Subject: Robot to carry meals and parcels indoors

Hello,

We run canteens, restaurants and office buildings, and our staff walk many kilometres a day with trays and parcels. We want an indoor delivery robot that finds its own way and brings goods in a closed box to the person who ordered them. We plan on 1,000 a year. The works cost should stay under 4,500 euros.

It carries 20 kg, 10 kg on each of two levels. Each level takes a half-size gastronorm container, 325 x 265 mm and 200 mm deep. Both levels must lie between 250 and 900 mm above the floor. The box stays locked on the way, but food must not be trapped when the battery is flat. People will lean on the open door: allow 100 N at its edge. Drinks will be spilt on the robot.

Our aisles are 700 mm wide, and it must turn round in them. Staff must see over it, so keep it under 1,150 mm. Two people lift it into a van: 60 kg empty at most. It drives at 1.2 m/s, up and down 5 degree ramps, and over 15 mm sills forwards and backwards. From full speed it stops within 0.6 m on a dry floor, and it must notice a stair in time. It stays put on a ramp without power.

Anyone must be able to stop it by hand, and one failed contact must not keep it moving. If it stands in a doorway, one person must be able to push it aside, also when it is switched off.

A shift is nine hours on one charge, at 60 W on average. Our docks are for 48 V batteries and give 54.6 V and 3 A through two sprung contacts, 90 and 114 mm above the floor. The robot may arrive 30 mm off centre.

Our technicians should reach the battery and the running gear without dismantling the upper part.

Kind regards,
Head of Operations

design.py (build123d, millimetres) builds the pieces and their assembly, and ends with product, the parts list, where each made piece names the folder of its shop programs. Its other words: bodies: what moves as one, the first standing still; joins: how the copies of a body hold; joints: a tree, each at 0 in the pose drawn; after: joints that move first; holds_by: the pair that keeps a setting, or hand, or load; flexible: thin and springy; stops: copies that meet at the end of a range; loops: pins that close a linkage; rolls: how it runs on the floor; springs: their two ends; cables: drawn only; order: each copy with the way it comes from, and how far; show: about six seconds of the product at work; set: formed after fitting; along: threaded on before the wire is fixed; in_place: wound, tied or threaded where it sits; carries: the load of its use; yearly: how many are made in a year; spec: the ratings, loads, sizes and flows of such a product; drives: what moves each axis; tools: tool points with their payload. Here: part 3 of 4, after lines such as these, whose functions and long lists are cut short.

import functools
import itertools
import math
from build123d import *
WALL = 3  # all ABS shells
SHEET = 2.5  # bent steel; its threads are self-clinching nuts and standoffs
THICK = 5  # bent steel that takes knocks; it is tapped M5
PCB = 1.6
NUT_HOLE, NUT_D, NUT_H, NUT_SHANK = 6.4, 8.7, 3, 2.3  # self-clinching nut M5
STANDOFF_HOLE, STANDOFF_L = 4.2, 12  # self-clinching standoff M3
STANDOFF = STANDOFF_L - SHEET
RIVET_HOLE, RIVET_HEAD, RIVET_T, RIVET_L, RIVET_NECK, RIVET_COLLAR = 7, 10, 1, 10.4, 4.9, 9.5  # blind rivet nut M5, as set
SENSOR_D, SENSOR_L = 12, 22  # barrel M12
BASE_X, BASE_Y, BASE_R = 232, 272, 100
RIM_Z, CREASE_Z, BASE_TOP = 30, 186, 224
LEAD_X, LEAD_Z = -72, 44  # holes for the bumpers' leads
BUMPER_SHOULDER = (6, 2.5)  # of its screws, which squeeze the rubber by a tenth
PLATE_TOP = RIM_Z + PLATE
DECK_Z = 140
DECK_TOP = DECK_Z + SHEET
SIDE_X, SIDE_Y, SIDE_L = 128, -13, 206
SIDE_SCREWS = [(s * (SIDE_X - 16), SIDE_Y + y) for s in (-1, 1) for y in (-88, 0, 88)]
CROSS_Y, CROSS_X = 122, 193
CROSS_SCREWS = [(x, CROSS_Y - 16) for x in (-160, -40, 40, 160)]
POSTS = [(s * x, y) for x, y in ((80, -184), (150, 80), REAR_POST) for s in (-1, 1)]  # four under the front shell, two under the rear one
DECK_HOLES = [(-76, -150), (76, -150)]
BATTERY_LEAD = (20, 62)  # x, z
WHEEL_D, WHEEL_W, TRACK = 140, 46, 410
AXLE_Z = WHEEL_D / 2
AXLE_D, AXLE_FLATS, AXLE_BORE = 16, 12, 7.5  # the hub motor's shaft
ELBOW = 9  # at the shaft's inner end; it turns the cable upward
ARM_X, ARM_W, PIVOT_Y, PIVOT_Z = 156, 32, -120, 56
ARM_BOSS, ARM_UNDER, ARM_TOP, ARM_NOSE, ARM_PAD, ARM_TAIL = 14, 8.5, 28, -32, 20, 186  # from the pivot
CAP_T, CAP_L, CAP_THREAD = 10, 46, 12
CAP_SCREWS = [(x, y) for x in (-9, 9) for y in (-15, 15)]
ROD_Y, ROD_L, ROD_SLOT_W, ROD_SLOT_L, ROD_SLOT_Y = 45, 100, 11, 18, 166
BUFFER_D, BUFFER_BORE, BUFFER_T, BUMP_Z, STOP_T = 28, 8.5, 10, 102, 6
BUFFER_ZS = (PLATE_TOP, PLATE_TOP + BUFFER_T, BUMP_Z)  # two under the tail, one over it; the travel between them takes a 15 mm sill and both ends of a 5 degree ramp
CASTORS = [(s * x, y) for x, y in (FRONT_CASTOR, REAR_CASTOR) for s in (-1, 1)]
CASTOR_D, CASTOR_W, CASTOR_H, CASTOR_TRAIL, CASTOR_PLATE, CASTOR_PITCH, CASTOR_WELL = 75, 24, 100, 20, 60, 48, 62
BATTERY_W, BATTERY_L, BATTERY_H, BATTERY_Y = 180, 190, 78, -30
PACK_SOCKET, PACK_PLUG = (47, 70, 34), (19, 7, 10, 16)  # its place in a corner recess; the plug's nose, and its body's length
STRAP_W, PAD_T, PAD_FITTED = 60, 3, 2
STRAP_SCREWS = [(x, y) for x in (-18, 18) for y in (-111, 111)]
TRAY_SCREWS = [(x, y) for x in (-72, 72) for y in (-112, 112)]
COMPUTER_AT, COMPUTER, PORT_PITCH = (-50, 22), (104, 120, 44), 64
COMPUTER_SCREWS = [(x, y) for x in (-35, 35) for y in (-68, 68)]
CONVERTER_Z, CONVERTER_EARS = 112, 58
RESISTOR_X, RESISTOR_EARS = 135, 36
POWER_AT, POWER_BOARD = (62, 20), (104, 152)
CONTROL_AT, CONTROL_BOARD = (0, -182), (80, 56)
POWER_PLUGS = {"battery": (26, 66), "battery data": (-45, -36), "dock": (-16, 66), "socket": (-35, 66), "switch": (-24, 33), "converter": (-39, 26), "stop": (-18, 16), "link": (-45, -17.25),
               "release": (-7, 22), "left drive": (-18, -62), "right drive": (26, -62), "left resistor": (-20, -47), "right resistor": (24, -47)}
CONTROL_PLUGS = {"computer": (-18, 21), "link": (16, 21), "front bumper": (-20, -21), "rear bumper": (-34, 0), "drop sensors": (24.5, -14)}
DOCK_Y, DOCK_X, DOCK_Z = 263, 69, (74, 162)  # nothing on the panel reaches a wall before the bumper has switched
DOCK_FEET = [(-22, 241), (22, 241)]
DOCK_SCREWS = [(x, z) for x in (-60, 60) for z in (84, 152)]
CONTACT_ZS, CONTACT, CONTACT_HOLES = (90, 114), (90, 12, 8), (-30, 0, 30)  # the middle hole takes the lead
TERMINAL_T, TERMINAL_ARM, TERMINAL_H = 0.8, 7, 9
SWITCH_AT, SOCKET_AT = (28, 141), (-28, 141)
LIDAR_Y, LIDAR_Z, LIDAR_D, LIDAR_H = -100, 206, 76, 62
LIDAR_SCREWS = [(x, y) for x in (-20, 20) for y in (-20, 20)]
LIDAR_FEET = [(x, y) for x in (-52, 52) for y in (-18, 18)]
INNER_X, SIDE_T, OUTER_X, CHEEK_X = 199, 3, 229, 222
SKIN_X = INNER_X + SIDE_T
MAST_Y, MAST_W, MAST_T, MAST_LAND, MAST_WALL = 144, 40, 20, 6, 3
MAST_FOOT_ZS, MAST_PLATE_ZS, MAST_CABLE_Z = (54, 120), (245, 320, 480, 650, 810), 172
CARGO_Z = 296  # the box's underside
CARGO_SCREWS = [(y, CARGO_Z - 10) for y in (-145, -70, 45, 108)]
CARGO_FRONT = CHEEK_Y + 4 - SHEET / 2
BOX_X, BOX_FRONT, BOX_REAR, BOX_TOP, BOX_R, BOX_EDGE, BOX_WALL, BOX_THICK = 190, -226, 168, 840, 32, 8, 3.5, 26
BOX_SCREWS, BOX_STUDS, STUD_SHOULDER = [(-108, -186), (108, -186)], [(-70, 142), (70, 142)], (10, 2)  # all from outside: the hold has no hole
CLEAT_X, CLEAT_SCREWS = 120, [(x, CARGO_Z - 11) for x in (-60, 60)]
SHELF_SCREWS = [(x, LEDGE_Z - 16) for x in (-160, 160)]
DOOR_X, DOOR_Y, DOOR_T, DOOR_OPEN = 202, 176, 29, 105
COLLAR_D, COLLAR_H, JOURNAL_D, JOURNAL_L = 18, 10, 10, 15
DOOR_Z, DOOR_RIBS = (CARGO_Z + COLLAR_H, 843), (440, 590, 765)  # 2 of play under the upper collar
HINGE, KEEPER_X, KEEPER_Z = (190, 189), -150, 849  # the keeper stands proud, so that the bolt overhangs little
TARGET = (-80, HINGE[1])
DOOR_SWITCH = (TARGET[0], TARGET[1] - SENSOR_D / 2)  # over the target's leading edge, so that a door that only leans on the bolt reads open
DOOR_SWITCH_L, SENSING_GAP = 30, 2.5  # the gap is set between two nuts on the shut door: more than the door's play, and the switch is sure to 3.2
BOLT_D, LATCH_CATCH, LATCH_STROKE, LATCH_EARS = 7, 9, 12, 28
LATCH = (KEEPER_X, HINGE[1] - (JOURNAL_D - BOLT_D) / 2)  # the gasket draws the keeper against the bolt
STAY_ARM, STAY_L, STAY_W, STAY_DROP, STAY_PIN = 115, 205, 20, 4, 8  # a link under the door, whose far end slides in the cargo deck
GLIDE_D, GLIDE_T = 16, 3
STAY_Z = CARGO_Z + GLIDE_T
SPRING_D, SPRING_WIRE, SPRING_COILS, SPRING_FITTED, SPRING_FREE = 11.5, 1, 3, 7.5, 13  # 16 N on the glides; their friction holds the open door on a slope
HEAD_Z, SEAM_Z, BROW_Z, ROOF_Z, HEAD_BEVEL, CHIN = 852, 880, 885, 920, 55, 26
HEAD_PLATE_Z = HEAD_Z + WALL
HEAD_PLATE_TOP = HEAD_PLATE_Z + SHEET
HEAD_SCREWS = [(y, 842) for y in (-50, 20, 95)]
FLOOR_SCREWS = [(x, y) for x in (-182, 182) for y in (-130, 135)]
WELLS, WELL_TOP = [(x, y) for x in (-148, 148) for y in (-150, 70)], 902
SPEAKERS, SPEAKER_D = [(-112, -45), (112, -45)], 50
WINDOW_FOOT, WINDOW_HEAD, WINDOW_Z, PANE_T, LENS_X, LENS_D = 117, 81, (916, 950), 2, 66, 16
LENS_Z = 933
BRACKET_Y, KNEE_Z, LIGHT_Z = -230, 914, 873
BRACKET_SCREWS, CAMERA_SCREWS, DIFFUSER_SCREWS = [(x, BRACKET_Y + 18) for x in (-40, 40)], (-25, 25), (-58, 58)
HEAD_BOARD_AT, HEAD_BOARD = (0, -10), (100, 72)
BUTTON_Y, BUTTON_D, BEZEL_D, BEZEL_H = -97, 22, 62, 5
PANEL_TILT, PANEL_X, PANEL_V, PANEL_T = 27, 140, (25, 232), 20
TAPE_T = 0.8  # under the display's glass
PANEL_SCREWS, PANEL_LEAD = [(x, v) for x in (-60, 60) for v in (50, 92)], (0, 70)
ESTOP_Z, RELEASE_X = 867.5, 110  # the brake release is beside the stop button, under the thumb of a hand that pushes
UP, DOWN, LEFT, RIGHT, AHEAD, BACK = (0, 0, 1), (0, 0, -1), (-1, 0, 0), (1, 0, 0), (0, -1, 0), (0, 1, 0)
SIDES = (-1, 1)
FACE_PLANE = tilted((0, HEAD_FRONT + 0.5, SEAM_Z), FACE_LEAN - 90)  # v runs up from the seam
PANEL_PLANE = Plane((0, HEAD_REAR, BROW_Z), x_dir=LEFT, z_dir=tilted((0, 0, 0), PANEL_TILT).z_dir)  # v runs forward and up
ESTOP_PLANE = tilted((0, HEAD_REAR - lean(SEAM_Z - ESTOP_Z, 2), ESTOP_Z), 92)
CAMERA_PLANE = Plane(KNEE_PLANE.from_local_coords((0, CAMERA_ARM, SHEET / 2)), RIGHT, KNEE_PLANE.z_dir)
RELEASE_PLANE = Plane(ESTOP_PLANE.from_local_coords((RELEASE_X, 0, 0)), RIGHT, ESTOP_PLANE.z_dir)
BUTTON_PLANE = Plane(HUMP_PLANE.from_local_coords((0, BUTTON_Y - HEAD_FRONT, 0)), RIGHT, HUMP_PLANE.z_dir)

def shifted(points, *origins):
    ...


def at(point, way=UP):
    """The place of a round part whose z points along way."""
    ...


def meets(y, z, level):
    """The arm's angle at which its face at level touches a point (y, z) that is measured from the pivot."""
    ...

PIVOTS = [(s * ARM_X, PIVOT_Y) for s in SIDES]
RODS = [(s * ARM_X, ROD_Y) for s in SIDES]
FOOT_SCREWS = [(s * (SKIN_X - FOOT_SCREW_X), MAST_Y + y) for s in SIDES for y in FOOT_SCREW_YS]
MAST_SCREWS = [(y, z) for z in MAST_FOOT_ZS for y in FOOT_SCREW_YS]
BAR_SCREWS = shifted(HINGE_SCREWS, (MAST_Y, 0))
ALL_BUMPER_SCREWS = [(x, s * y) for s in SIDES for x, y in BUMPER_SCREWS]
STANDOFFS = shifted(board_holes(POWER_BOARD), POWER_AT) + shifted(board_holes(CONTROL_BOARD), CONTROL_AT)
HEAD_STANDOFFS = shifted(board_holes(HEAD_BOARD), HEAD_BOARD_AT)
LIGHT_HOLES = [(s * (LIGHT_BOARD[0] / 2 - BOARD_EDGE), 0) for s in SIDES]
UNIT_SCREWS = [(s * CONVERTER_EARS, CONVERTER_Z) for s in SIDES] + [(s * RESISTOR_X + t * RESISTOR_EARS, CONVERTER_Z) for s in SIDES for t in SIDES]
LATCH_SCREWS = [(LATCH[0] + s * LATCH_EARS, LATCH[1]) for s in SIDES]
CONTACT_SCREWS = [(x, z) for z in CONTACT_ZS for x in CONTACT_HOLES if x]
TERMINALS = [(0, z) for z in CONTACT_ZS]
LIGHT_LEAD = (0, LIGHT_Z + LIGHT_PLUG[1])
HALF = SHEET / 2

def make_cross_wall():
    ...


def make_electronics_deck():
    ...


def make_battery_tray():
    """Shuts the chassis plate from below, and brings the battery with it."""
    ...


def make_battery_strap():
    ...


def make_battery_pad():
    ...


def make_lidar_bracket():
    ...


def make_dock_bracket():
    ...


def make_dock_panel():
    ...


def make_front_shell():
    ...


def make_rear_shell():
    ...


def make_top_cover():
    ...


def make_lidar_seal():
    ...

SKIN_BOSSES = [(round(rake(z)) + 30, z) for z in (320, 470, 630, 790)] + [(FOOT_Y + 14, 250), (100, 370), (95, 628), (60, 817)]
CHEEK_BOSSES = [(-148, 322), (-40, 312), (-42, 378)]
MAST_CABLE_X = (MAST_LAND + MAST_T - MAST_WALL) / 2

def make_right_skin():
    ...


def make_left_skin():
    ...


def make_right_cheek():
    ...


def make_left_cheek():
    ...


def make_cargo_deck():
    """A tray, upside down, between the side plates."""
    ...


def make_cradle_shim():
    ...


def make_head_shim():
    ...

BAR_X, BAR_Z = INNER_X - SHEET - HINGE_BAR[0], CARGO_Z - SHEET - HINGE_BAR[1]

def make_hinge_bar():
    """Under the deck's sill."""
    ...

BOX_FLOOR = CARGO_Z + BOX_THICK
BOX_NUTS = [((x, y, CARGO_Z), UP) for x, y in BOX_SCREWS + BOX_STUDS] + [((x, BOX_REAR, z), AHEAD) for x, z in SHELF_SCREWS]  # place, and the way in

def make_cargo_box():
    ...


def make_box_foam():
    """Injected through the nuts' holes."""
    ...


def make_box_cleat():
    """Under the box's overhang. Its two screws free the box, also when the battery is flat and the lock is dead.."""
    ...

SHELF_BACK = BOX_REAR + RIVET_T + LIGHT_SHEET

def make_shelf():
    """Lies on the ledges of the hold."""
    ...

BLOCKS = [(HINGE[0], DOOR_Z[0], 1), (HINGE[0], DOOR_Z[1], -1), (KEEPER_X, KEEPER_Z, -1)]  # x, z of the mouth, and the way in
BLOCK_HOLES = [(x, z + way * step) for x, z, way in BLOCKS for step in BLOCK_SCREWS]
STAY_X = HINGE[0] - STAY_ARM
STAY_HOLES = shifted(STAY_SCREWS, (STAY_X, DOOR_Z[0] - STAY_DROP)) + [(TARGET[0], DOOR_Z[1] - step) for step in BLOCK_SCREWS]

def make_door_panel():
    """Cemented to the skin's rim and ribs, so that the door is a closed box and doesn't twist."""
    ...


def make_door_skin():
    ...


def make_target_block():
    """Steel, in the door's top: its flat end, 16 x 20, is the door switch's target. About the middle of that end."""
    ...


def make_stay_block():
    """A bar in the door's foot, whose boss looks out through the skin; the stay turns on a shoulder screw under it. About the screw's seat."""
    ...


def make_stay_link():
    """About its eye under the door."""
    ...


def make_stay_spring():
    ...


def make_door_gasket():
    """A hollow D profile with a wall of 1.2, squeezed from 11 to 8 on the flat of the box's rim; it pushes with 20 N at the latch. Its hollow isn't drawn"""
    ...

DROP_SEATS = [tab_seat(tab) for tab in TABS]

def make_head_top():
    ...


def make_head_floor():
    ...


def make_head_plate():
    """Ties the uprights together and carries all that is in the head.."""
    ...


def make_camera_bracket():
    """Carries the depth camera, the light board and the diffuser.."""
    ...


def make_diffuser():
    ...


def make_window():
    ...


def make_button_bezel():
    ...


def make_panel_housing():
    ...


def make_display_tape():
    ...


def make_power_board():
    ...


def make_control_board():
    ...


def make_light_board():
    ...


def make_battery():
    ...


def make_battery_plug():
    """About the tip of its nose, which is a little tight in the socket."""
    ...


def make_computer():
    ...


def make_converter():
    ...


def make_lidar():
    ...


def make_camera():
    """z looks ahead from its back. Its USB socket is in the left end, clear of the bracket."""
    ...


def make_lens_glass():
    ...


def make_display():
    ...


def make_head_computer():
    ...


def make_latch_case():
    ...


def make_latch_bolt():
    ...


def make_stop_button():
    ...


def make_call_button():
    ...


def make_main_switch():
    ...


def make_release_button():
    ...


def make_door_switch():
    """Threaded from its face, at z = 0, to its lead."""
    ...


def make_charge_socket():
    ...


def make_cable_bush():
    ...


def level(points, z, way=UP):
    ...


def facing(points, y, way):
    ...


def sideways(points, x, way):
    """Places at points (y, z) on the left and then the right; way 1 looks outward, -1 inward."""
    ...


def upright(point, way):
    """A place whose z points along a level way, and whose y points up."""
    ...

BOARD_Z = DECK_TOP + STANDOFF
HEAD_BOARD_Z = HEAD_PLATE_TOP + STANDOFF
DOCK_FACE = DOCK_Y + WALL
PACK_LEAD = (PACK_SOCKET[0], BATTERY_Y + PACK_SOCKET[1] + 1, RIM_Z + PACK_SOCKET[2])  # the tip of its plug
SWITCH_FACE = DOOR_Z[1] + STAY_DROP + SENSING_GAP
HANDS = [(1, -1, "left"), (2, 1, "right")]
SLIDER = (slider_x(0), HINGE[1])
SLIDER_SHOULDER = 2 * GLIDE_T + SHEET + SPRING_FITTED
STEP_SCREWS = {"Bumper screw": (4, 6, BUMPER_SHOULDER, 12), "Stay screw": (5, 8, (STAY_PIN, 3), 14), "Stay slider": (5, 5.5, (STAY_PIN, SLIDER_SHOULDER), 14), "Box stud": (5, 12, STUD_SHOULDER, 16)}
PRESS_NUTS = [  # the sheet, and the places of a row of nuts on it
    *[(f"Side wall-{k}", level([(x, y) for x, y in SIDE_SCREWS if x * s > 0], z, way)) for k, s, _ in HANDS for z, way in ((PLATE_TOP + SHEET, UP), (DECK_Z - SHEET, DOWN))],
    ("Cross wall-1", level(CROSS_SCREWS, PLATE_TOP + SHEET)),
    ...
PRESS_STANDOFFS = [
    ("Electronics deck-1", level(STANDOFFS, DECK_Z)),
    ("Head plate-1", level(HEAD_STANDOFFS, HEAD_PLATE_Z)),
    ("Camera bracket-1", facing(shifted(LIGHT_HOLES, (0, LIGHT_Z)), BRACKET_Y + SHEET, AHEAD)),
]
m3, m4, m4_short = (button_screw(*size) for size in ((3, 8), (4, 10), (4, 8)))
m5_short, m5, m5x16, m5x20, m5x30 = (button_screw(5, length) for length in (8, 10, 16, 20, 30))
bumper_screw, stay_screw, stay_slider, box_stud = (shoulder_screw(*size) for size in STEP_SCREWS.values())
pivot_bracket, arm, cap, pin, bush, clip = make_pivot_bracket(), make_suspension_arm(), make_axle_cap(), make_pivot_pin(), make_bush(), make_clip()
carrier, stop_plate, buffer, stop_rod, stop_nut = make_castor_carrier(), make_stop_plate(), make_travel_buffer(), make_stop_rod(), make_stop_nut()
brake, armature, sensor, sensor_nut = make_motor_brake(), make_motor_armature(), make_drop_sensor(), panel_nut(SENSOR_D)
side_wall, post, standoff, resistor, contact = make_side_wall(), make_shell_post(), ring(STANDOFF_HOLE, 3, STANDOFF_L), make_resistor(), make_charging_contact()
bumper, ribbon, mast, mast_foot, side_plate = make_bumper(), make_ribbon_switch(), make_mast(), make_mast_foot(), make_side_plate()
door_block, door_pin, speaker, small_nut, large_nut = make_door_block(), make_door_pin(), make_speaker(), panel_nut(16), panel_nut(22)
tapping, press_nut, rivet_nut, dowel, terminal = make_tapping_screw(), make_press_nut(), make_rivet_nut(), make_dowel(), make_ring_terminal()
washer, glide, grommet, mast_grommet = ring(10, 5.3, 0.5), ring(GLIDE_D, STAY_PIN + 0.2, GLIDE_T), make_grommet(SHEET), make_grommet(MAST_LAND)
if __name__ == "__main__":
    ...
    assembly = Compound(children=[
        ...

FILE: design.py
        *[Pos(x, 0, AXLE_Z - AXLE_FLATS / 2) * cap for x, _ in PIVOTS],  # Axle cap
        *[place * m5x20 for x, _ in PIVOTS for place in level(shifted(CAP_SCREWS, (x, 0)), AXLE_Z - AXLE_FLATS / 2 - CAP_T, DOWN)],  # Axle cap screw
        *[place * stop_rod for place in level(RODS, RIM_Z, DOWN)],  # Stop rod
        *[place * buffer for z in BUFFER_ZS for place in level(RODS, z)],  # Travel buffer
        *[place * stop_plate for place in level(RODS, BUMP_Z + BUFFER_T)],  # Stop plate
        *[place * stop_nut for place in level(RODS, BUMP_Z + BUFFER_T + STOP_T)],  # Stop nut
        *[Pos(s * SIDE_X, SIDE_Y, PLATE_TOP) * Rot(0, 0, 90 - 90 * s) * side_wall for s in SIDES],  # Side wall
        Location() * make_cross_wall(),  # Cross wall-1
        *[place * m5 for place in level(SIDE_SCREWS + CROSS_SCREWS + FOOT_SCREWS, RIM_Z, DOWN)],  # Wall screw
        *[place * press_nut for _, places in PRESS_NUTS for place in places],  # Press nut
        *[place * standoff for _, places in PRESS_STANDOFFS for place in places],  # Standoff
        Pos(0, BATTERY_Y, RIM_Z) * make_battery_tray(),  # Battery tray-1
        Pos(0, BATTERY_Y, RIM_Z) * make_battery(),  # Battery-1
        Pos(*PACK_LEAD) * make_battery_plug(),  # Battery plug-1
        Pos(0, BATTERY_Y, RIM_Z + BATTERY_H + PAD_FITTED - PAD_T) * make_battery_pad(),  # Battery pad-1
        Pos(0, BATTERY_Y, RIM_Z) * make_battery_strap(),  # Battery strap-1
        *[place * m5_short for place in level(shifted(STRAP_SCREWS, (0, BATTERY_Y)), RIM_Z - SHEET, DOWN)],  # Strap screw
        *[place * m4_short for place in level(shifted(TRAY_SCREWS, (0, BATTERY_Y)), RIM_Z - SHEET, DOWN)],  # Tray screw
        Location() * make_electronics_deck(),  # Electronics deck-1
        *[place * m5_short for place in level(SIDE_SCREWS + CROSS_SCREWS + FOOT_SCREWS, DECK_TOP)],  # Deck screw
        *[place * grommet for place in level(DECK_HOLES, DECK_Z) + facing([BATTERY_LEAD], CROSS_Y - SHEET, BACK)],  # Grommet
        *[place * post for place in level(POSTS, DECK_TOP)],  # Shell post
        *[place * m5 for place in level(POSTS, DECK_Z, DOWN)],  # Post screw
        Pos(*POWER_AT, BOARD_Z) * make_power_board(),  # Power board-1
        Pos(*CONTROL_AT, BOARD_Z) * make_control_board(),  # Control board-1
        *[place * m3 for place in level(STANDOFFS, BOARD_Z + PCB) + level(HEAD_STANDOFFS, HEAD_BOARD_Z + PCB) + facing(shifted(LIGHT_HOLES, (0, LIGHT_Z)), BRACKET_Y - STANDOFF - PCB, AHEAD)],  # Board screw
        Pos(*COMPUTER_AT, DECK_TOP) * make_computer(),  # Navigation computer-1
        *[place * m5_short for place in level(shifted(COMPUTER_SCREWS, COMPUTER_AT), DECK_TOP + 2)],  # Computer screw
        Location(Plane((0, CROSS_Y, CONVERTER_Z), UP, BACK)) * make_converter(),  # Converter-1
        *[Location(Plane((s * RESISTOR_X, CROSS_Y, CONVERTER_Z), UP, BACK)) * resistor for s in SIDES],  # Braking resistor
        *[place * m5_short for place in facing(UNIT_SCREWS, CROSS_Y + 2, BACK)],  # Unit screw
        Pos(0, LIDAR_Y, DECK_TOP) * make_lidar_bracket(),  # Lidar bracket-1
        Pos(0, LIDAR_Y, LIDAR_Z) * make_lidar(),  # Lidar-1
        *[place * m3 for place in level(shifted(LIDAR_SCREWS, (0, LIDAR_Y)), LIDAR_Z - SHEET, DOWN)],  # Lidar screw
        *[place * m5_short for place in level(shifted(LIDAR_FEET, (0, LIDAR_Y)), DECK_TOP + SHEET)],  # Lidar bracket screw
        Location() * make_dock_bracket(),  # Dock bracket-1
        *[place * m5 for place in level(DOCK_FEET, RIM_Z, DOWN)],  # Dock bracket screw
        Location() * make_dock_panel(),  # Dock panel-1
        *[place * m5_short for place in facing(DOCK_SCREWS, DOCK_FACE, BACK)],  # Dock panel screw
        *[upright((0, DOCK_FACE, z), BACK) * contact for z in CONTACT_ZS],  # Charging contact
        *[place * m4 for place in facing(CONTACT_SCREWS, DOCK_Y, AHEAD)],  # Contact screw
        *[upright((x, DOCK_FACE, z), AHEAD) * terminal for x, z in TERMINALS],  # Ring terminal
        *[place * m4_short for place in facing(TERMINALS, DOCK_FACE - TERMINAL_T, AHEAD)],  # Terminal screw
        upright((SWITCH_AT[0], DOCK_FACE, SWITCH_AT[1]), BACK) * make_main_switch(),  # Main switch-1
        upright((SWITCH_AT[0], DOCK_Y, SWITCH_AT[1]), BACK) * large_nut,  # Main switch nut-1
        upright((SOCKET_AT[0], DOCK_FACE, SOCKET_AT[1]), BACK) * make_charge_socket(),  # Charge socket-1
        upright((SOCKET_AT[0], DOCK_Y, SOCKET_AT[1]), BACK) * small_nut,  # Charge socket nut-1
        Location() * make_front_shell(),  # Front shell-1
        Location() * make_rear_shell(),  # Rear shell-1
        Location() * make_top_cover(),  # Top cover-1
        Pos(0, LIDAR_Y, BASE_TOP) * make_lidar_seal(),  # Lidar seal-1
        *[place * m5x16 for place in level(POSTS, BASE_TOP)],  # Cover screw
        *[Rot(0, 0, 90 - 90 * s) * bumper for s in SIDES],  # Bumper
        *[Rot(0, 0, 90 - 90 * s) * ribbon for s in SIDES],  # Bumper switch
        *[place * bumper_screw for place in level(ALL_BUMPER_SCREWS, RIM_Z - BUMPER_SHOULDER[1], DOWN)],  # Bumper screw
        *[Pos(s * SKIN_X, MAST_Y, 0) * Rot(0, 0, 90 - 90 * s) * mast for s in SIDES],  # Mast
        *[Pos(s * SKIN_X, MAST_Y, PLATE_TOP) * Rot(0, 0, 90 - 90 * s) * mast_foot for s in SIDES],  # Mast foot
        *[place * m5x16 for place in sideways(shifted(MAST_SCREWS, (MAST_Y, 0)), SKIN_X - THICK, -1)],  # Mast screw
        *[place * mast_grommet for place in sideways([(MAST_Y, MAST_CABLE_Z)], SKIN_X + MAST_LAND, -1)],  # Mast grommet
        *[Pos(x, 0, 0) * side_plate for x in (-SKIN_X, INNER_X)],  # Side plate
        *[place * m5 for place in sideways([(MAST_Y, z) for z in MAST_PLATE_ZS], INNER_X, -1)],  # Side plate screw
        Location() * make_cargo_deck(),  # Cargo deck-1
        Pos(-INNER_X, 0, 0) * make_cradle_shim(),  # Cradle shim-1
        *[place * m5 for place in sideways(CARGO_SCREWS, SKIN_X, 1)],  # Cargo deck screw
        Location() * make_hinge_bar(),  # Hinge bar-1
        *[at((BAR_X, y, z), LEFT) * m5x30 for y, z in BAR_SCREWS],  # Hinge bar screw
        Location() * make_left_skin(),  # Left upright skin-1
        Location() * make_right_skin(),  # Right upright skin-1
        Location() * make_left_cheek(),  # Left cheek-1
        Location() * make_right_cheek(),  # Right cheek-1
        *[place * tapping for place in sideways(SKIN_BOSSES + CHEEK_BOSSES, INNER_X, -1)],  # Skin screw
        Location() * make_cargo_box(),  # Cargo box-1
        Location() * make_box_foam(),  # Box foam-1
        *[at(place, -Vector(way)) * rivet_nut for place, way in BOX_NUTS],  # Rivet nut
        *[place * box_stud for place in level(BOX_STUDS, CARGO_Z - RIVET_T - STUD_SHOULDER[1], DOWN)],  # Box stud
        Location() * make_box_cleat(),  # Box cleat-1
        *[place * m5x16 for place in level(BOX_SCREWS, CARGO_Z - RIVET_T - SHEET, DOWN)],  # Box screw
        *[place * m5 for place in facing(CLEAT_SCREWS, CARGO_FRONT - SHEET, AHEAD)],  # Cleat screw
        Location() * make_shelf(),  # Shelf-1
        *[place * m5x16 for place in facing(SHELF_SCREWS, SHELF_BACK, BACK)],  # Shelf screw
        Location() * make_door_panel(),  # Door panel-1
        Location() * make_door_skin(),  # Door skin-1
        Location() * make_door_gasket(),  # Door gasket-1
        *[Pos(x, HINGE[1], z) * Rot(0, 90 - 90 * way, 0) * door_block for x, z, way in BLOCKS],  # Door block
        *[place * tapping for place in facing(BLOCK_HOLES, DOOR_Y, AHEAD)],  # Door screw
        *[place * door_pin for place in level([HINGE], CARGO_Z + COLLAR_H) + level([HINGE], HEAD_PLATE_Z - COLLAR_H, DOWN)],  # Door pin
        at((*HINGE, BAR_Z), DOWN) * m5x30,  # Lower pin screw-1
        at((*HINGE, HEAD_PLATE_TOP)) * m5,  # Upper pin screw-1
        Pos(STAY_X, HINGE[1], DOOR_Z[0] - STAY_DROP) * make_stay_block(),  # Stay block-1
        Pos(*TARGET, DOOR_Z[1] + STAY_DROP) * Rot(0, 180, 0) * make_target_block(),  # Target block-1
        *[place * m4 for place in facing(STAY_HOLES, DOOR_Y, AHEAD)],  # Stay block screw
        Pos(STAY_X, HINGE[1], STAY_Z) * make_stay_link(),  # Stay link-1
        at((STAY_X, HINGE[1], DOOR_Z[0] - STAY_DROP - 3), DOWN) * stay_screw,  # Stay screw-1
        *[Pos(*SLIDER, z) * glide for z in (CARGO_Z, CARGO_Z - SHEET - GLIDE_T)],  # Stay glide
        Pos(*SLIDER, STAY_Z - SLIDER_SHOULDER) * make_stay_spring(),  # Stay spring-1
        at((*SLIDER, STAY_Z - SLIDER_SHOULDER), DOWN) * stay_slider,  # Stay slider-1

        Location() * make_head_plate(),  # Head plate-1
        Pos(-INNER_X, 0, 0) * make_head_shim(),  # Head shim-1
        *[place * m5 for place in sideways(HEAD_SCREWS, SKIN_X, 1)],  # Head plate screw
        *[Location(seat) * sensor for seat in DROP_SEATS],  # Drop sensor
        *[Location(seat.offset(-SHEET)) * sensor_nut for seat in DROP_SEATS],  # Drop sensor nut
        Location() * make_head_floor(),  # Head floor-1
        *[place * washer for place in level(FLOOR_SCREWS, HEAD_Z, DOWN)],  # Head floor washer
        *[place * m5 for place in level(FLOOR_SCREWS, HEAD_Z - 0.5, DOWN)],  # Head floor screw
        Location() * make_head_top(),  # Head top-1
        *[place * tapping for place in level(WELLS, WELL_TOP - WALL, DOWN)],  # Head top screw
        Pos(*LATCH, HEAD_PLATE_TOP) * make_latch_case(),  # Latch drive-1
        Pos(*LATCH, HEAD_PLATE_TOP) * make_latch_bolt(),  # Latch bolt-1
        *[place * m5_short for place in level(LATCH_SCREWS, HEAD_PLATE_TOP + 2)],  # Latch screw
        at((*DOOR_SWITCH, SWITCH_FACE), DOWN) * make_door_switch(),  # Door switch-1
        *[at((*DOOR_SWITCH, z), way) * sensor_nut for z, way in ((HEAD_PLATE_TOP, DOWN), (HEAD_PLATE_Z, UP))],  # Door switch nut
        Pos(*HEAD_BOARD_AT, HEAD_BOARD_Z) * make_head_computer(),  # Display computer-1
        *[place * speaker for place in level(SPEAKERS, HEAD_PLATE_Z)],  # Speaker
        Location(ESTOP_PLANE) * make_stop_button(),  # Emergency stop button-1
        Location(ESTOP_PLANE.offset(-WALL)) * small_nut,  # Stop button nut-1
        Location(RELEASE_PLANE) * make_release_button(),  # Brake release button-1
        Location(RELEASE_PLANE.offset(-WALL)) * small_nut,  # Release button nut-1
        Location() * make_camera_bracket(),  # Camera bracket-1
        *[place * m5_short for place in level(BRACKET_SCREWS, HEAD_PLATE_TOP + SHEET)],  # Camera bracket screw
        Location(CAMERA_PLANE) * make_camera(),  # Depth camera-1
        *[Location(CAMERA_PLANE) * at((x, 0, -SHEET), DOWN) * m3 for x in CAMERA_SCREWS],  # Camera screw
        upright((LIGHT_LEAD[0], BRACKET_Y + SHEET, LIGHT_LEAD[1]), BACK) * make_cable_bush(),  # Cable bush-1
        upright((0, BRACKET_Y - STANDOFF, LIGHT_Z), AHEAD) * make_light_board(),  # Light board-1
        Location() * make_diffuser(),  # Diffuser-1
        *[place * tapping for place in facing([(x, LIGHT_Z) for x in DIFFUSER_SCREWS], BRACKET_Y + SHEET, BACK)],  # Diffuser screw
        Location(FACE_PLANE.offset(-1)) * make_window(),  # Camera window-1
        Location(FACE_PLANE.offset(-1)) * Pos(LENS_X, LENS_Z - SEAM_Z) * make_lens_glass(),  # Lens window-1
        Location(BUTTON_PLANE) * make_button_bezel(),  # Button bezel-1
        Location(BUTTON_PLANE.offset(BEZEL_H)) * make_call_button(),  # Call button-1
        Location(BUTTON_PLANE.offset(-WALL)) * large_nut,  # Call button nut-1
        Location(PANEL_PLANE) * make_panel_housing(),  # Panel housing-1
        *[Location(PANEL_PLANE) * place * tapping for place in level(PANEL_SCREWS, -WALL, DOWN)],  # Panel screw
        Location(PANEL_PLANE.offset(PANEL_T)) * make_display_tape(),  # Display tape-1
        Location(PANEL_PLANE.offset(TAPE_T)) * make_display(),  # Touch display-1
    ])


# ---------------------------------------------------------------- the product

def copies(name, last, first=1):
    return [f"{name}-{k}" for k in range(first, last + 1)]


def put(names, way=None, travel=30):
    """One step of the order of assembly."""
    step = {"put": [names] if isinstance(names, str) else names}
    return step | {"from": list(way), "travel": travel} if way else step


def group(name, *steps):
    return {"group": name, "steps": list(steps)}


def pressed_in(name, rows, side):
    """For each row of nuts or standoffs: its sheet, its copies, and the way that they come from."""
    count = itertools.count(1)
    return [(holder, [f"{name}-{next(count)}" for _ in places], Plane(places[0]).z_dir * side) for holder, places in rows]


def clinched(holder):
    """The first steps of a group: a piece of sheet, and what is pressed into it."""
    return [put(holder), *[put(names, way, 15) for sheet, names, way in CLINCHED if sheet == holder]]


def made(folder, material, finish):
    return {"folder": folder, "material": material, "finish": finish}


def bought(name, finish, grams, material="steel", threads=()):
    return {"bought": name, "finish": finish, "material": material, "grams": grams} | ({"threads": list(threads)} if threads else {})


def thread(d, pitch, start, end, male=False):
    return {"male": male, "d": d, "pitch": pitch, "from": list(start), "to": list(end)}


def step_screw(d, length, shoulder, head):
    name = f"low-head shoulder screw, thread M{d} x {length}, shoulder {shoulder[0]} x {shoulder[1]}, head {head}"
    return bought(name, "zinc steel", 4, "steel", [thread(d, {4: 0.7, 5: 0.8}[d], (0, 0, -shoulder[1]), (0, 0, -shoulder[1] - length), male=True)])


def panel_pair(unit, nut, name, d, finish, grams, threaded=14):
    """A switch or socket, and its nut."""
    return {unit: bought(name, finish, grams, "pa6", [thread(d, 1, (0, 0, -threaded), (0, 0, 0), male=True)]),
            nut: bought(f"panel nut M{d} x 1", "nickel", round(0.19 * d, 1), "brass", [thread(d, 1, (0, 0, -3.5), (0, 0, 0))])}


def cable(d, *points, finish="black rubber", first="frame"):
    """points: (place, direction)."""
    return {"d": d, "finish": finish, "through": [[first if k == 0 else "frame", list(place), list(way)] for k, (place, way) in enumerate(points)]}


def plugged(board, plugs, name):
    """The last points of a cable that comes down into a board's plug."""
    x, y = board[0] + plugs[name][0], board[1] + plugs[name][1]
    return [((x, y, BOARD_Z + 18), DOWN), ((x, y, BOARD_Z + PCB), DOWN)]


def power(name):
    return plugged(POWER_AT, POWER_PLUGS, name)


def control(name):
    return plugged(CONTROL_AT, CONTROL_PLUGS, name)


def backward(points):
    return [(place, tuple(-v for v in way)) for place, way in reversed(points)]


def up_the_mast(side, offset):
    """Through a mast's grommet, up inside it at an offset from its middle, and out into the head. The middle lane lies over the other two in the grommet."""
    x, y, z, lane = side * (SKIN_X + MAST_CABLE_X), MAST_Y + offset, MAST_CABLE_Z + (-2 if offset else 2.5), MAST_Y + 2 * offset
    return [((side * 180, y, z), (side, 0, 0)), ((x - side * 13, y, z), (side, 0, 0)), ((x, lane, z + 14), UP), ((x, lane, HEAD_Z + 3), UP), ((x - side * 20, lane, HEAD_Z + 23), (-side, 0, 0))]


def from_battery(dx, dz):
    """From the pack's plug round the loop that lets the pack down, through the cross wall, and up behind the converter."""
    (x, y, z), (u, w) = PACK_LEAD, BATTERY_LEAD
    way = [((x, y + PACK_PLUG[1] + PACK_PLUG[3], z), BACK), ((x + 22, 84, z + 4), (1, 0, 0.4)), ((90, 86, 96), UP), ((56, 84, 124), LEFT), ((u, 80, 92), DOWN),
           ((u, CROSS_Y - 12, w), BACK), ((u, CROSS_Y + 14, w), BACK), ((u, 172, 100), UP)]
    return [((a + dx, b, c + dz), heading) for (a, b, c), heading in way]


def from_drop_sensor(number, offset=0):
    """The first point of a lead that leaves a drop sensor's tail."""
    return [on(DROP_SEATS[number - 1], (0, offset, -SENSOR_L), -1)]


def on(plane, point, way=1):
    return tuple(plane.from_local_coords(point)), tuple(plane.z_dir * way)


STEEL, ALUMINIUM, BAR = "mild steel S235", "aluminium 5052-H32", "aluminium 6061-T6"
WHITE, GREY, ORANGE, BLACK = "#d9dfe8 paint", "#b4bdca paint", "#dc7608 plastic", "black paint"
MOTOR = "hub servo motor 48 V 5.5 A, 8.5 N m, 140 mm tyre, with magnetic encoder, CAN driver with torque-off input, and a 5 N m brake that is closed without current"
CASTOR = "swivel castor, top plate 60 x 60, 75 x 24 polyurethane, 60 kg"
LOCK = "gear motor bolt lock 12 V 5 W, pulls 60 N, stroke 12, sprung out, with position switch"  # the gasket's push takes 15 N to let go
SCREWS = {
    "ISO7380 M5x30": ["Hinge bar screw", "Lower pin screw"],
    "ISO7380 M5x20": ["Carrier screw", "Axle cap screw"],
    "ISO7380 M5x16": ["Mast screw", "Box screw", "Shelf screw"],
    "ISO7380 M5x10": ["Castor bracket screw", "Pivot bracket screw", "Wall screw", "Post screw", "Dock bracket screw", "Side plate screw", "Cargo deck screw", "Cleat screw", "Upper pin screw", "Head plate screw", "Head floor screw"],
    "ISO7380 M5x8": ["Castor screw", "Strap screw", "Deck screw", "Computer screw", "Unit screw", "Lidar bracket screw", "Dock panel screw", "Camera bracket screw", "Latch screw"],
    "ISO7380 M4x10": ["Contact screw", "Stay block screw"],
    "ISO7380 M4x8": ["Tray screw", "Terminal screw"],
    "ISO7380 M3x8": ["Board screw", "Lidar screw", "Camera screw"],
    "TAPPING 3.5x13": ["Skin screw", "Door screw", "Head top screw", "Diffuser screw", "Panel screw"],
}
CLINCHED = pressed_in("Press nut", PRESS_NUTS, 1) + pressed_in("Standoff", PRESS_STANDOFFS, -1)
STAY_NUT = f"Press nut-{sum(len(places) for _, places in PRESS_NUTS)}"
BUFFER_REACH = ROD_Y - PIVOT_Y + BUFFER_D / 2
DROOP = meets(BUFFER_REACH, BUFFER_ZS[1] + BUFFER_T - PIVOT_Z, ARM_UNDER)
BUMP = meets(BUFFER_REACH, BUMP_Z - PIVOT_Z, ARM_TOP)
SKIN_SCREW_COUNT = len(SKIN_BOSSES + CHEEK_BOSSES)
SOCKET_Z = HEAD_BOARD_Z + PCB + 4
UNIT_TOP, UNIT_Y = CONVERTER_Z + 25, CROSS_Y + 12
PORT_FRONT, PORT_REAR, PORT_Z = COMPUTER_AT[1] - COMPUTER[1] / 2 - 2, COMPUTER_AT[1] + COMPUTER[1] / 2 + 2, DECK_TOP + 22
PORT_LEFT, PORT_RIGHT = (COMPUTER_AT[0] + s * PORT_PITCH / 2 for s in SIDES)
ELBOW_X = ARM_X - ARM_W / 2 - 1 - ELBOW / 2

product = {
    "name": "Indoor delivery robot",
    "yearly": 1000,
    "pieces": {
        "Chassis plate": made("chassis_plate", STEEL, BLACK),
        "Castor bracket": made("castor_bracket", STEEL, "zinc steel"),
        "Side wall": made("side_wall", STEEL, "zinc steel"),
        "Cross wall": made("cross_wall", STEEL, "zinc steel"),
        "Electronics deck": made("electronics_deck", STEEL, "zinc steel"),
        "Battery tray": made("battery_tray", STEEL, BLACK),
        "Battery strap": made("battery_strap", STEEL, "zinc steel"),
        "Battery pad": made("battery_pad", "foam", "black rubber"),
        "Lidar bracket": made("lidar_bracket", STEEL, "zinc steel"),
        "Shell post": made("shell_post", BAR, "aluminium"),
        "Dock bracket": made("dock_bracket", STEEL, "zinc steel"),
        "Dock panel": made("dock_panel", "ABS", "dark grey plastic"),
        "Charging contact": made("charging_contact", "brass C360", "nickel"),
        "Pivot bracket": made("pivot_bracket", STEEL, "zinc steel"),
        "Suspension arm": made("suspension_arm", BAR, "aluminium"),
        "Axle cap": made("axle_cap", STEEL, "zinc steel"),
        "Pivot pin": made("pivot_pin", "stainless steel 303", "stainless steel"),
        "Castor carrier": made("castor_carrier", STEEL, "zinc steel"),
        "Stop plate": made("stop_plate", STEEL, "zinc steel"),
        "Travel buffer": made("travel_buffer", "rubber NR", "black rubber"),
        "Front shell": made("front_shell", "ABS", GREY),
        "Rear shell": made("rear_shell", "ABS", GREY),
        "Top cover": made("top_cover", "ABS", "#8f98a8 plastic"),
        "Lidar seal": made("lidar_seal", "rubber EPDM", "#8f98a8 rubber"),
        "Bumper": made("bumper", "rubber EPDM", "#26282e rubber"),
        "Mast": made("mast", "aluminium 6063-T6", "aluminium"),
        "Mast foot": made("mast_foot", STEEL, "zinc steel"),
        "Side plate": made("side_plate", ALUMINIUM, WHITE),
        "Left upright skin": made("left_skin", "ABS", WHITE),
        "Right upright skin": made("right_skin", "ABS", WHITE),
        "Left cheek": made("left_cheek", "ABS", WHITE),
        "Right cheek": made("right_cheek", "ABS", WHITE),
        "Cargo deck": made("cargo_deck", STEEL, WHITE),
        "Cradle shim": made("cradle_shim", ALUMINIUM, "aluminium"),
        "Head shim": made("head_shim", ALUMINIUM, "aluminium"),
        "Cargo box": made("cargo_box", "HDPE", ORANGE),
        "Box cleat": made("box_cleat", STEEL, WHITE),
        "Hinge bar": made("hinge_bar", BAR, "aluminium"),
        "Shelf": made("shelf", ALUMINIUM, "aluminium"),
        "Door panel": made("door_panel", "ABS", ORANGE),
        "Door skin": made("door_skin", "ABS", ORANGE),
        "Door block": made("door_block", "acetal (POM)", "black plastic"),
        "Door pin": made("door_pin", "stainless steel 303", "stainless steel"),
        "Stay block": made("stay_block", BAR, "aluminium"),
        "Target block": made("target_block", STEEL, "zinc steel"),
        "Stay link": made("stay_link", STEEL, "zinc steel"),
        "Stay spring": made("stay_spring", "spring steel", "blackened steel"),
        "Head plate": made("head_plate", STEEL, "zinc steel"),
        "Head floor": made("head_floor", "PC-ABS", WHITE),
        "Head top": made("head_top", "PC-ABS", WHITE),
        "Camera bracket": made("camera_bracket", STEEL, BLACK),
        "Diffuser": made("diffuser", "PC", "#2414f0 plastic"),
        "Camera window": made("camera_window", "acrylic", "#08080c plastic"),  # passes infrared
        "Button bezel": made("button_bezel", BAR, "aluminium"),
        "Panel housing": made("panel_housing", "PC-ABS", "#9ca6b6 paint"),
        "Display tape": made("display_tape", "foam", "black rubber"),
        "Power board": made("power_board", "FR4", "green"),
        "Control board": made("control_board", "FR4", "green"),
        "Light board": made("light_board", "FR4", "white"),
        "Hub motor stator": bought(MOTOR, "copper", 1350),
        "Hub motor rotor": bought(MOTOR, "aluminium", 950, "aluminium"),
        "Hub motor cover": bought(MOTOR, "aluminium", 150, "aluminium"),
        "Hub motor brake": bought(MOTOR, "steel", 330),
        "Hub motor armature": bought(MOTOR, "steel", 70),
        "Hub motor bearing": bought(MOTOR, "steel", 39),
        "Drive tyre": bought(MOTOR, "black rubber", 300, "polyurethane"),
        "Castor plate": bought(CASTOR, "zinc steel", 86),
        "Castor fork": bought(CASTOR, "zinc steel", 130),
        "Castor wheel": bought(CASTOR, "grey", 100, "polyurethane"),
        "Pivot bush": bought("flanged plain bush 12 x 14 x 12, flange 20, plastic", "dark grey plastic", 1, "filled pa6 with solid lubricant"),
        "Cover screw": {"bought": "ISO7380 M5x16", "finish": "zinc steel"},
        "Pivot clip": {"bought": "DIN6799 9"},
        "Head floor washer": {"bought": "DIN137 M5"},
        "Stop rod": {"bought": f"ISO4017 M8x{ROD_L}"},
        "Stop nut": {"bought": "ISO7040 M8"},
        "Dowel": bought("slotted spring pin ISO 8752 3 x 10, heavy duty, 6.32 kN", "blackened steel", 0.33) | {"flexible": True},
        "Battery": bought("lithium-ion battery pack 48 V 15 Ah (720 Wh), 40 A peak, with thermistor and a protection board that reports over CAN", "#2050a0 plastic", 5300, "ABS"),
        "Battery plug": bought("battery plug XT90 with two signal pins, 60 V 45 A", "yellow plastic", 12, "pa6"),
        "Navigation computer": bought("fanless computer 12 V 15 W, with inertial sensor and a fused 12 V outlet", "dark grey paint", 750, "aluminium"),
        "Converter": bought("DC-DC converter 48 V to 12 V, 96 W", "aluminium", 260, "aluminium"),
        "Braking resistor": bought("aluminium-clad resistor 15 ohm 50 W", "#c8a038 paint", 45, "aluminium"),
        "Lidar": bought("2D lidar scanner 5 V 2 W, 25 m, class 1", "black plastic", 190, "PC", [thread(3, 0.5, (x, y, 0), (x, y, 8)) for x, y in LIDAR_SCREWS]),
        "Bumper switch": bought("ribbon switch 14 x 2, 24 V, with lead and 8k2 end resistor", "yellow plastic", 20, "PVC") | {"flexible": True},
        "Depth camera": bought("USB depth camera 5 V 2.5 W", "dark grey paint", 130, "aluminium", [thread(3, 0.5, (x, 0, 0), (x, 0, 8)) for x in CAMERA_SCREWS]),
        "Lens window": bought("coated cover glass 16 mm with bezel", "#50545c paint", 1, "glass"),
        "Touch display": bought("touch display 10.1 inch, 1280 x 800, 5 W, with cover glass", "#101218 plastic", 520, "glass"),
        "Display computer": bought("single-board computer 12 V 6 W, with Wi-Fi, amplifier and switched outputs", "green", 110, "FR4"),
        "Speaker": bought("voice loudspeaker 50 mm, 4 ohm, 5 W", "zinc steel", 30),
        "Latch drive": bought(LOCK, "zinc steel", 80),
        "Latch bolt": bought(LOCK, "steel", 15),
        "Stay glide": bought("nylon spacer 8.2 x 16 x 3", "white plastic", 0.5, "pa6"),
        "Door gasket": bought("hollow D seal 10 x 11, soft EPDM sponge, self-adhesive, joined to a frame", "dark grey rubber", 35, "foam"),
        "Box foam": bought("rigid two-part polyurethane foam, 50 kg/m3", "#e8dca8 plastic", 1040, "foam"),
        "Rivet nut": bought("blind rivet nut M5, flat head, sheet 3-5.5, steel", "zinc steel", 2.2, "steel", [thread(5, 0.8, (0, 0, -RIVET_NECK), (0, 0, -RIVET_L))]) | {"set": True},
        "Grommet": bought("slit rubber grommet for a 25 mm hole, 25 x 11, 2.5 mm panel", "black rubber", 4, "rubber"),  # the plug passes the hole, then the grommet closes round the cable
        "Mast grommet": bought("slit rubber grommet for a 25 mm hole, 25 x 11, 6 mm panel", "black rubber", 6, "rubber"),
        "Cable bush": bought("snap bush for a 10 mm hole, nylon", "black plastic", 0.2, "pa6"),
        "Ring terminal": bought("angled ring terminal M4, tinned copper", "nickel", 1, "copper"),
        "Press nut": bought("self-clinching nut M5, tall, 8.7 x 3, knurled shank for 2.5 sheet", "zinc steel", 1.2, "steel", [thread(5, 0.8, (0, 0, NUT_H), (0, 0, -NUT_SHANK))]),
        "Standoff": {"bought": f"STANDOFF M3x{STANDOFF_L}"},
        **{name: step_screw(*size) for name, size in STEP_SCREWS.items()},
        **panel_pair("Emergency stop button", "Stop button nut", "compact emergency stop, mushroom 30, barrel M16, twist release, 2 NC, 60 V 1 A", 16, "red plastic", 16),
        **panel_pair("Brake release button", "Release button nut", "flush push button, barrel M16, momentary, 1 NO, 60 V 2 A", 16, "stainless steel", 14),
        **panel_pair("Call button", "Call button nut", "ring-lit call button, barrel M22, momentary, 12 V", 22, "stainless steel", 30),
        **panel_pair("Main switch", "Main switch nut", "flush latching push switch, barrel M22, 60 V 6 A", 22, "stainless steel", 30),
        **panel_pair("Charge socket", "Charge socket nut", "keyed charging socket, barrel M16, 3 pins, 60 V 7 A", 16, "nickel", 10),  # the charger's plug ties the third pin to minus, as on wheelchairs
        **panel_pair("Drop sensor", "Drop sensor nut", "time-of-flight distance sensor, range 2 m, barrel M12, 12 V 0.4 W, CAN", SENSOR_D, "black plastic", 12),
        **panel_pair("Door switch", "Door switch nut", "inductive proximity switch, flush, barrel M12, 12 V, range 4", SENSOR_D, "nickel", 14, DOOR_SWITCH_L),
        **{name: {"bought": size} for size, names in SCREWS.items() for name in names},
    },
    "bodies": {
        "frame": ["Chassis plate-1"],
        **{f"{hand} arm": [*[f"{name}-{k}" for name in ("Suspension arm", "Axle cap", "Hub motor stator", "Hub motor brake", "Castor carrier", "Castor plate")], *copies("Pivot bush", 2 * k, 2 * k - 1),
                           *[screw for name in ("Axle cap screw", "Carrier screw", "Castor screw") for screw in copies(name, 4 * k, 4 * k - 3)]] for k, _, hand in HANDS},
        **{f"{hand} wheel": [f"Hub motor rotor-{k}", f"Hub motor cover-{k}", f"Hub motor armature-{k}", f"Drive tyre-{k}", *copies("Hub motor bearing", 2 * k, 2 * k - 1)] for k, _, hand in HANDS},
        **{f"castor fork {k}": [f"Castor fork-{k}"] for k in range(1, 5)},
        **{f"castor wheel {k}": [f"Castor wheel-{k}"] for k in range(1, 5)},
        "door": ["Door panel-1", "Door skin-1", "Door gasket-1", *copies("Door block", 3), *copies("Door screw", len(BLOCK_HOLES)), "Stay block-1", "Target block-1", *copies("Stay block screw", len(STAY_HOLES)), "Stay screw-1"],
        "stay": ["Stay link-1", STAY_NUT, "Stay slider-1", *copies("Stay glide", 2), "Stay spring-1"],
        "bolt": ["Latch bolt-1"],
    },
    "joins": [
        *[[f"Pivot bush-{k}", f"Suspension arm-{(k + 1) // 2}", "press"] for k in range(1, 5)],  # oversize as sold, drawn at size
        *[[f"Axle cap-{k}", f"Hub motor stator-{k}", "clamp"] for k in (1, 2)],
        *[[f"Travel buffer-{k}", "Chassis plate-1", "glue"] for k in (1, 2)],
        *[[f"Travel buffer-{k + 2}", f"Travel buffer-{k}", "glue"] for k in (1, 2)],
        *[[f"Travel buffer-{k + 4}", f"Stop plate-{k}", "glue"] for k in (1, 2)],
        *[[f"Bumper switch-{k}", f"Bumper-{k}", "glue"] for k in (1, 2)],
        *[[f"Speaker-{k}", "Head floor-1", "glue"] for k in (1, 2)],
        *[[f"Dowel-{k}", holder, "press"] for k, holder in enumerate(["Chassis plate-1"] * 4 + ["Mast-1"] * 2 + ["Mast-2"] * 2, 1)],
        *[[nut, "Cargo box-1", "crimp"] for nut in copies("Rivet nut", len(BOX_NUTS))],
        ["Cable bush-1", "Camera bracket-1", "snap"],
        ["Battery plug-1", "Battery-1", "press"],
        ["Lidar seal-1", "Top cover-1", "glue"],
        *[[name, holder, "press"] for holder, names, _ in CLINCHED for name in names],  # the sheet flows into a groove of the shank, which is drawn plain
        ["Battery pad-1", "Battery strap-1", "glue"],
        ["Door panel-1", "Door skin-1", "glue"],
        ["Door gasket-1", "Door panel-1", "glue"],
        ["Camera window-1", "Head top-1", "glue"],
        ["Lens window-1", "Camera window-1", "glue"],
        ["Display tape-1", "Panel housing-1", "glue"],
        ["Touch display-1", "Display tape-1", "glue"],
    ],
    "joints": [
        *[{"name": f"{hand} suspension", "type": "hinge", "on": "frame", "moves": f"{hand} arm", "at": [s * ARM_X, PIVOT_Y, PIVOT_Z], "axis": RIGHT, "range": [DROOP, BUMP]} for _, s, hand in HANDS],
        *[{"name": f"{hand} drive", "type": "hinge", "on": f"{hand} arm", "moves": f"{hand} wheel", "at": [s * TRACK / 2, 0, AXLE_Z], "axis": RIGHT} for _, s, hand in HANDS],
        *[{"name": f"castor swivel {k}", "type": "hinge", "on": body, "moves": f"castor fork {k}", "at": [x, y, CASTOR_H], "axis": UP}
          for k, ((x, y), body) in enumerate(zip(CASTORS, ("left arm", "right arm", "frame", "frame")), 1)],
        *[{"name": f"castor roll {k}", "type": "hinge", "on": f"castor fork {k}", "moves": f"castor wheel {k}", "at": [x, y + CASTOR_TRAIL, CASTOR_D / 2], "axis": RIGHT} for k, (x, y) in enumerate(CASTORS, 1)],
        {"name": "latch", "type": "slide", "on": "frame", "moves": "bolt", "at": [*LATCH, HEAD_PLATE_TOP], "axis": UP, "range": [0, LATCH_STROKE]},
        {"name": "door", "type": "hinge", "on": "frame", "moves": "door", "at": [*HINGE, DOOR_Z[0]], "axis": DOWN, "range": [0, DOOR_OPEN], "after": {"latch": LATCH_STROKE}, "holds_by": ["Stay glide-2", "Cargo deck-1"]},
        {"name": "stay", "type": "hinge", "on": "door", "moves": "stay", "at": [STAY_X, HINGE[1], STAY_Z], "axis": UP},
    ],
    "loops": [{"between": ["frame", "stay"], "type": "slot", "at": [*SLIDER, CARGO_Z - HALF], "axis": UP, "along": RIGHT}],
    "stops": [
        *[{"joint": f"{hand} suspension", "at": DROOP, "between": [f"Suspension arm-{k}", f"Travel buffer-{k + 2}"]} for k, _, hand in HANDS],
        *[{"joint": f"{hand} suspension", "at": BUMP, "between": [f"Suspension arm-{k}", f"Travel buffer-{k + 4}"]} for k, _, hand in HANDS],
        *[{"joint": "latch", "at": end, "between": ["Latch bolt-1", "Latch drive-1"]} for end in (0, LATCH_STROKE)],  # the lock's motor and spring aren't drawn
        {"joint": "door", "at": DOOR_OPEN, "between": ["Stay slider-1", "Cargo deck-1"]},
    ],
    "springs": [{"copy": "Stay spring-1", "from": ["stay", [*SLIDER, STAY_Z - SLIDER_SHOULDER]], "to": ["stay", [*SLIDER, STAY_Z - SLIDER_SHOULDER + SPRING_FITTED]]}],
    # The drivers keep to 1.2 m/s, 0.5 m/s2 in starting and 2 m/s2 in stopping. The brakes give 143 N together: on a dry floor (grip 0.7) they stop 74 kg in 0.37 m, and hold it on 9 degrees.
    # From 2 m before a stair on its map the robot slows to 0.6 m/s. It takes sills square, and first backs off for speed.
    "drives": [
        *[{"joint": f"{hand} drive", "by": [f"Hub motor stator-{k}", f"Hub motor rotor-{k}"], "rated": 8.5, "peak": 25.5, "speed": 984, "brake": True} for k, _, hand in HANDS],
        {"joint": "latch", "by": ["Latch drive-1", "Latch bolt-1"], "rated": 60, "peak": 90, "speed": 12, "brake": False},
    ],
    "rolls": {"along": AHEAD, "wheels": [[f"{hand} drive", f"Drive tyre-{k}"] for k, _, hand in HANDS] + [[f"castor roll {k}", f"Castor wheel-{k}"] for k in range(1, 5)]},
    "tools": [{"on": "Cargo box-1", "at": [0, (BOX_FRONT + BOX_REAR) / 2, BOX_FLOOR], "payload_kg": 20}],
    "carries": [{"on": ["Cargo box-1"], "newtons": 100}, {"on": ["Shelf-1"], "newtons": 100}],
    # Rails
    #   48 V, 15 Ah: battery (XT90) > power board (XT60); 11 A at rated torque, 35 A for seconds at peak.
    #   48 V drives: fuse F1 35 A > relay K1, for 40 A DC > Mini-Fit plugs, 18 A > both hub motors (driver, encoder and brake built in), with BRAKE, RUN, CAN and a braking resistor each in the same cable.
    #   48 V switched: fuse F2 5 A > main switch > converter and stop circuit. With it off, K1 and the brakes drop, on the charger too.
    #   48 V stop: fuse F4 2 A > stop button, up the right mast. One NC contact feeds K1's coil, the precharge and, through relay K2, the brakes' coils (BRAKE, 0.5 A).
    #     The other feeds K2's coil and, through K2, the drivers' torque inputs (RUN). Either contact alone takes the torque off and closes the brakes.
    #     Q1 sinks both coils, and K2 pulls in only while the drives have over 30 V: at a boot, a reset, a trip, a blown F1 or with the charger's plug in, the brakes are closed.
    #     The controller parks the robot by letting Q1 go, so the brakes take their 23 W only on the way.
    #   48 V precharge: switch Q3 > PTC > the drives' capacitors, before K1 closes. With Q1 and Q3 off the drives are dead, and a voltage on them shows a welded K1.
    #   48 V release: battery > fuse F5 1 A > brake release button, up the right mast > K2's resting contact > the brakes' coils alone. While it is held, 15 N roll the robot,
    #     with the main switch off or the stop button down too. The computers shut down at 5% of the charge, which leaves it an hour and a half; the charger also feeds it.
    #   12 V, 8 A: converter > navigation computer (and from it the control board and the drop sensors), and up the right mast > display computer.
    #   54.6 V, 3 A: dock contacts or charge socket > a diode each, so that they stay dead > fuse F3 > battery, whether the robot is on or off. A plug in the socket holds Q1 and Q3 off.
    # Signals
    #   Navigation computer: lidar (USB, 5 V), control board (serial, 12 V), display computer (Ethernet, up the left mast).
    #   Control board: both bumper switches, whose end resistors show a cut lead; four drop sensors (CAN, in a chain up the left mast), at which a floor 80 too low, or no echo, stops the robot;
    #     over the link, CAN to drives and battery, the gates of relays and precharge, the drives' and the charger's voltage.
    #   Display computer: display, depth camera (USB), light board (12 V), latch with its switch, door switch (12 V), speakers, call button. It drives only with the door shut and the bolt out.
    # The harness is made beforehand; its plugs pass the grommets' holes and the masts, and it is tied down at each.
    # Each motor's lead also has a plug between battery and side wall, in reach from below once the battery is out. Of the plugs only the battery's is drawn
    "cables": [
        cable(4, *from_battery(-2.5, -1), ((42, 162, 170), (0.6, -0.6, 1)), ((82, 110, 196), (0.3, -1, 0)), *power("battery"), finish="red rubber"),
        cable(4, *from_battery(2.5, -1), ((50, 162, 168), (0.6, -0.6, 1)), ((86, 112, 192), (0.2, -1, 0)), *power("battery")),
        cable(2.5, *from_battery(0, 3), ((14, 152, 180), (0, -0.7, 1)), ((12, 90, 204), AHEAD), ((14, 6, 196), AHEAD), *power("battery data"), finish="grey rubber"),
        cable(4, ((SWITCH_AT[0], DOCK_FACE - 30, SWITCH_AT[1]), AHEAD), ((32, 170, 184), (0, -1, 0.5)), ((38, 78, 198), AHEAD), *power("switch")),
        cable(3, ((TERMINAL_ARM, DOCK_FACE - TERMINAL_H, CONTACT_ZS[1]), AHEAD), ((6, 190, 160), (0.1, -1, 0.7)), ((44, 108, 190), AHEAD), *power("dock"), finish="red rubber"),
        cable(3, ((TERMINAL_ARM, DOCK_FACE - TERMINAL_H, CONTACT_ZS[0]), AHEAD), ((5, 200, 125), (0, -1, 1)), ((14, 152, 170), (0.4, -1, 0.5)), ((42, 108, 185), (0.2, -1, 0)), *power("dock")),
        cable(4, ((SOCKET_AT[0], DOCK_FACE - 18, SOCKET_AT[1]), AHEAD), ((-6, 170, 180), (0.3, -1, 0.4)), ((25, 110, 194), (0.1, -1, 0)), *power("socket")),
        cable(4, ((42, UNIT_Y, UNIT_TOP), UP), ((40, UNIT_Y, 170), UP), ((24, 98, 206), (-0.2, -1, 0)), ((23, 70, 198), (0, -1, -0.4)), *power("converter")),
        cable(4, ((PORT_RIGHT, UNIT_Y, UNIT_TOP), UP), ((PORT_RIGHT, UNIT_Y, 145), UP), ((PORT_RIGHT, 114, PORT_Z), AHEAD), ((PORT_RIGHT, PORT_REAR, PORT_Z), AHEAD)),
        cable(4, ((26, UNIT_Y, UNIT_TOP), UP), ((52, 138, 160), RIGHT), ((148, 139, 166), (1, 0.1, 0.1)), *up_the_mast(1, 2.5), ((70, 120, SOCKET_Z), (-1, -0.7, 0)), ((20, 26, SOCKET_Z), AHEAD), finish="red rubber"),
        cable(4, *backward(power("stop")), ((68, 46, 194), (1, 0.5, 0)), ((135, 118, 180), (0.7, 1, -0.2)), *up_the_mast(1, -2.5), ((110, 140, 884), LEFT), ((25, 150, 872), LEFT), on(ESTOP_PLANE, (0, 0, -30)), finish="yellow rubber"),
        cable(3, *backward(power("release")), ((76, 56, 201), (1, 0.6, 0)), ((136, 118, 187), (0.7, 1, -0.2)), *up_the_mast(1, 0), ((150, 146, 889), LEFT), ((RELEASE_X + 4, 168, 874), (-0.4, 1, -0.4)), on(RELEASE_PLANE, (0, 0, -22))),
        cable(4, ((PORT_LEFT, PORT_REAR, PORT_Z), BACK), ((PORT_LEFT, 112, PORT_Z), BACK), ((-115, 138, 168), LEFT), ((-148, 139, 169), (-1, 0.1, 0)), *up_the_mast(-1, 2.5), ((-70, 120, SOCKET_Z), (1, -0.7, 0)), ((-20, 26, SOCKET_Z), AHEAD), finish="blue rubber"),
        *[cable(7, ((s * ELBOW_X, 0, AXLE_Z + ELBOW), UP), ((s * 124, -30, 108), (-s * 0.5, -1, 0)), ((s * 109, -100, 102), (-s * 0.2, -1, 0)), *[((x, y, z), UP) for z in (DECK_Z - 4, 160)], *over, *power(f"{hand} drive"), first=f"{hand} arm")
          for (_, s, hand), (x, y), over in zip(HANDS, DECK_HOLES, ([((-66, -108, 196), (0.3, 1, 0)), ((-26, -52, 202), (1, 0.3, 0)), ((18, -43, 198), RIGHT)], [((80, -112, 196), (0.1, 1, 0)), ((86, -68, 198), (0.1, 1, 0))]))],
        cable(3, ((-RESISTOR_X + 20, CROSS_Y + 8, CONVERTER_Z + 11), UP), ((-112, 128, 180), UP), ((-80, 100, 203), (1, -0.6, 0)), ((0, 52, 198), (0.8, -1, 0)), ((36, -6, 196), (0.4, -1, 0)), *power("left resistor")),
        cable(3, ((RESISTOR_X - 20, CROSS_Y + 8, CONVERTER_Z + 11), UP), ((115, 130, 175), UP), ((110, 105, 200), (-0.1, -1, 0)), ((92, -4, 196), (-0.2, -1, 0)), *power("right resistor")),
        cable(4, *backward(control("link")), ((36, -152, 188), (1, 0.5, 0)), ((54, -120, 180), BACK), ((46, -64, 184), (-0.5, 1, 0.1)), ((22, -18, 192), (-0.3, 1, 0)), *power("link"), finish="grey rubber"),
        cable(4, *backward(control("computer")), ((-38, -152, 186), (-1, 0.5, 0)), ((-62, -118, 172), (-0.5, 1, -0.2)), ((PORT_LEFT, -76, PORT_Z), BACK), ((PORT_LEFT, PORT_FRONT, PORT_Z), BACK), finish="grey rubber"),
        cable(4, ((0, LIDAR_Y, LIDAR_Z), DOWN), ((0, LIDAR_Y, 194), DOWN), ((PORT_RIGHT, -72, PORT_Z), BACK), ((PORT_RIGHT, PORT_FRONT, PORT_Z), BACK)),
        cable(3, ((LEAD_X, -BASE_Y - 3, LEAD_Z), BACK), ((LEAD_X, -BASE_Y + 10, LEAD_Z), BACK), ((LEAD_X + 4, -246, 70), UP), ((-30, -240, 165), (0.2, 0, 1)), ((-22, -221, 188), (0.1, 1, 0)), *control("front bumper")),
        cable(3, ((LEAD_X, BASE_Y + 3, LEAD_Z), AHEAD), ((LEAD_X, BASE_Y - 12, LEAD_Z), AHEAD), ((LEAD_X, 244, 70), UP), ((-84, 200, 150), (-0.4, -1, 0.4)), ((-124, 100, 157), AHEAD), ((-122, -140, 160), AHEAD), ((-92, -169, 178), (1, 0, 0.4)),
              ((-54, -174, 188), (1, -0.35, 0)), *control("rear bumper")),
        cable(3, *backward(control("drop sensors")), ((4, -196, 188), LEFT), ((-92, -204, 178), (-1, 0.3, -0.4)), ((-117, -140, 155), BACK), ((-119, 90, 152), BACK), ((-146, 130, 160), (-1, 0.6, 0.3)),
              *up_the_mast(-1, -2.5), ((-110, 140, 892), RIGHT), ((-42, 160, 894), (0.5, 1, 0)), *backward(from_drop_sensor(3, -1.6)), finish="grey rubber"),
        cable(3, *from_drop_sensor(3, 1.6), ((0, 168, 893), RIGHT), *backward(from_drop_sensor(4, -1.6)), finish="grey rubber"),
        cable(3, *from_drop_sensor(4, 1.6), ((44, 160, 894), (0.3, -1, 0)), ((90, 60, 895), (0.3, -1, 0)), ((126, -180, 895), AHEAD), *backward(from_drop_sensor(2, -1.6)), finish="grey rubber"),
        cable(3, *from_drop_sensor(2, 1.6), ((105, -188, 892), LEFT), ((-105, -188, 892), LEFT), *backward(from_drop_sensor(1)), finish="grey rubber"),
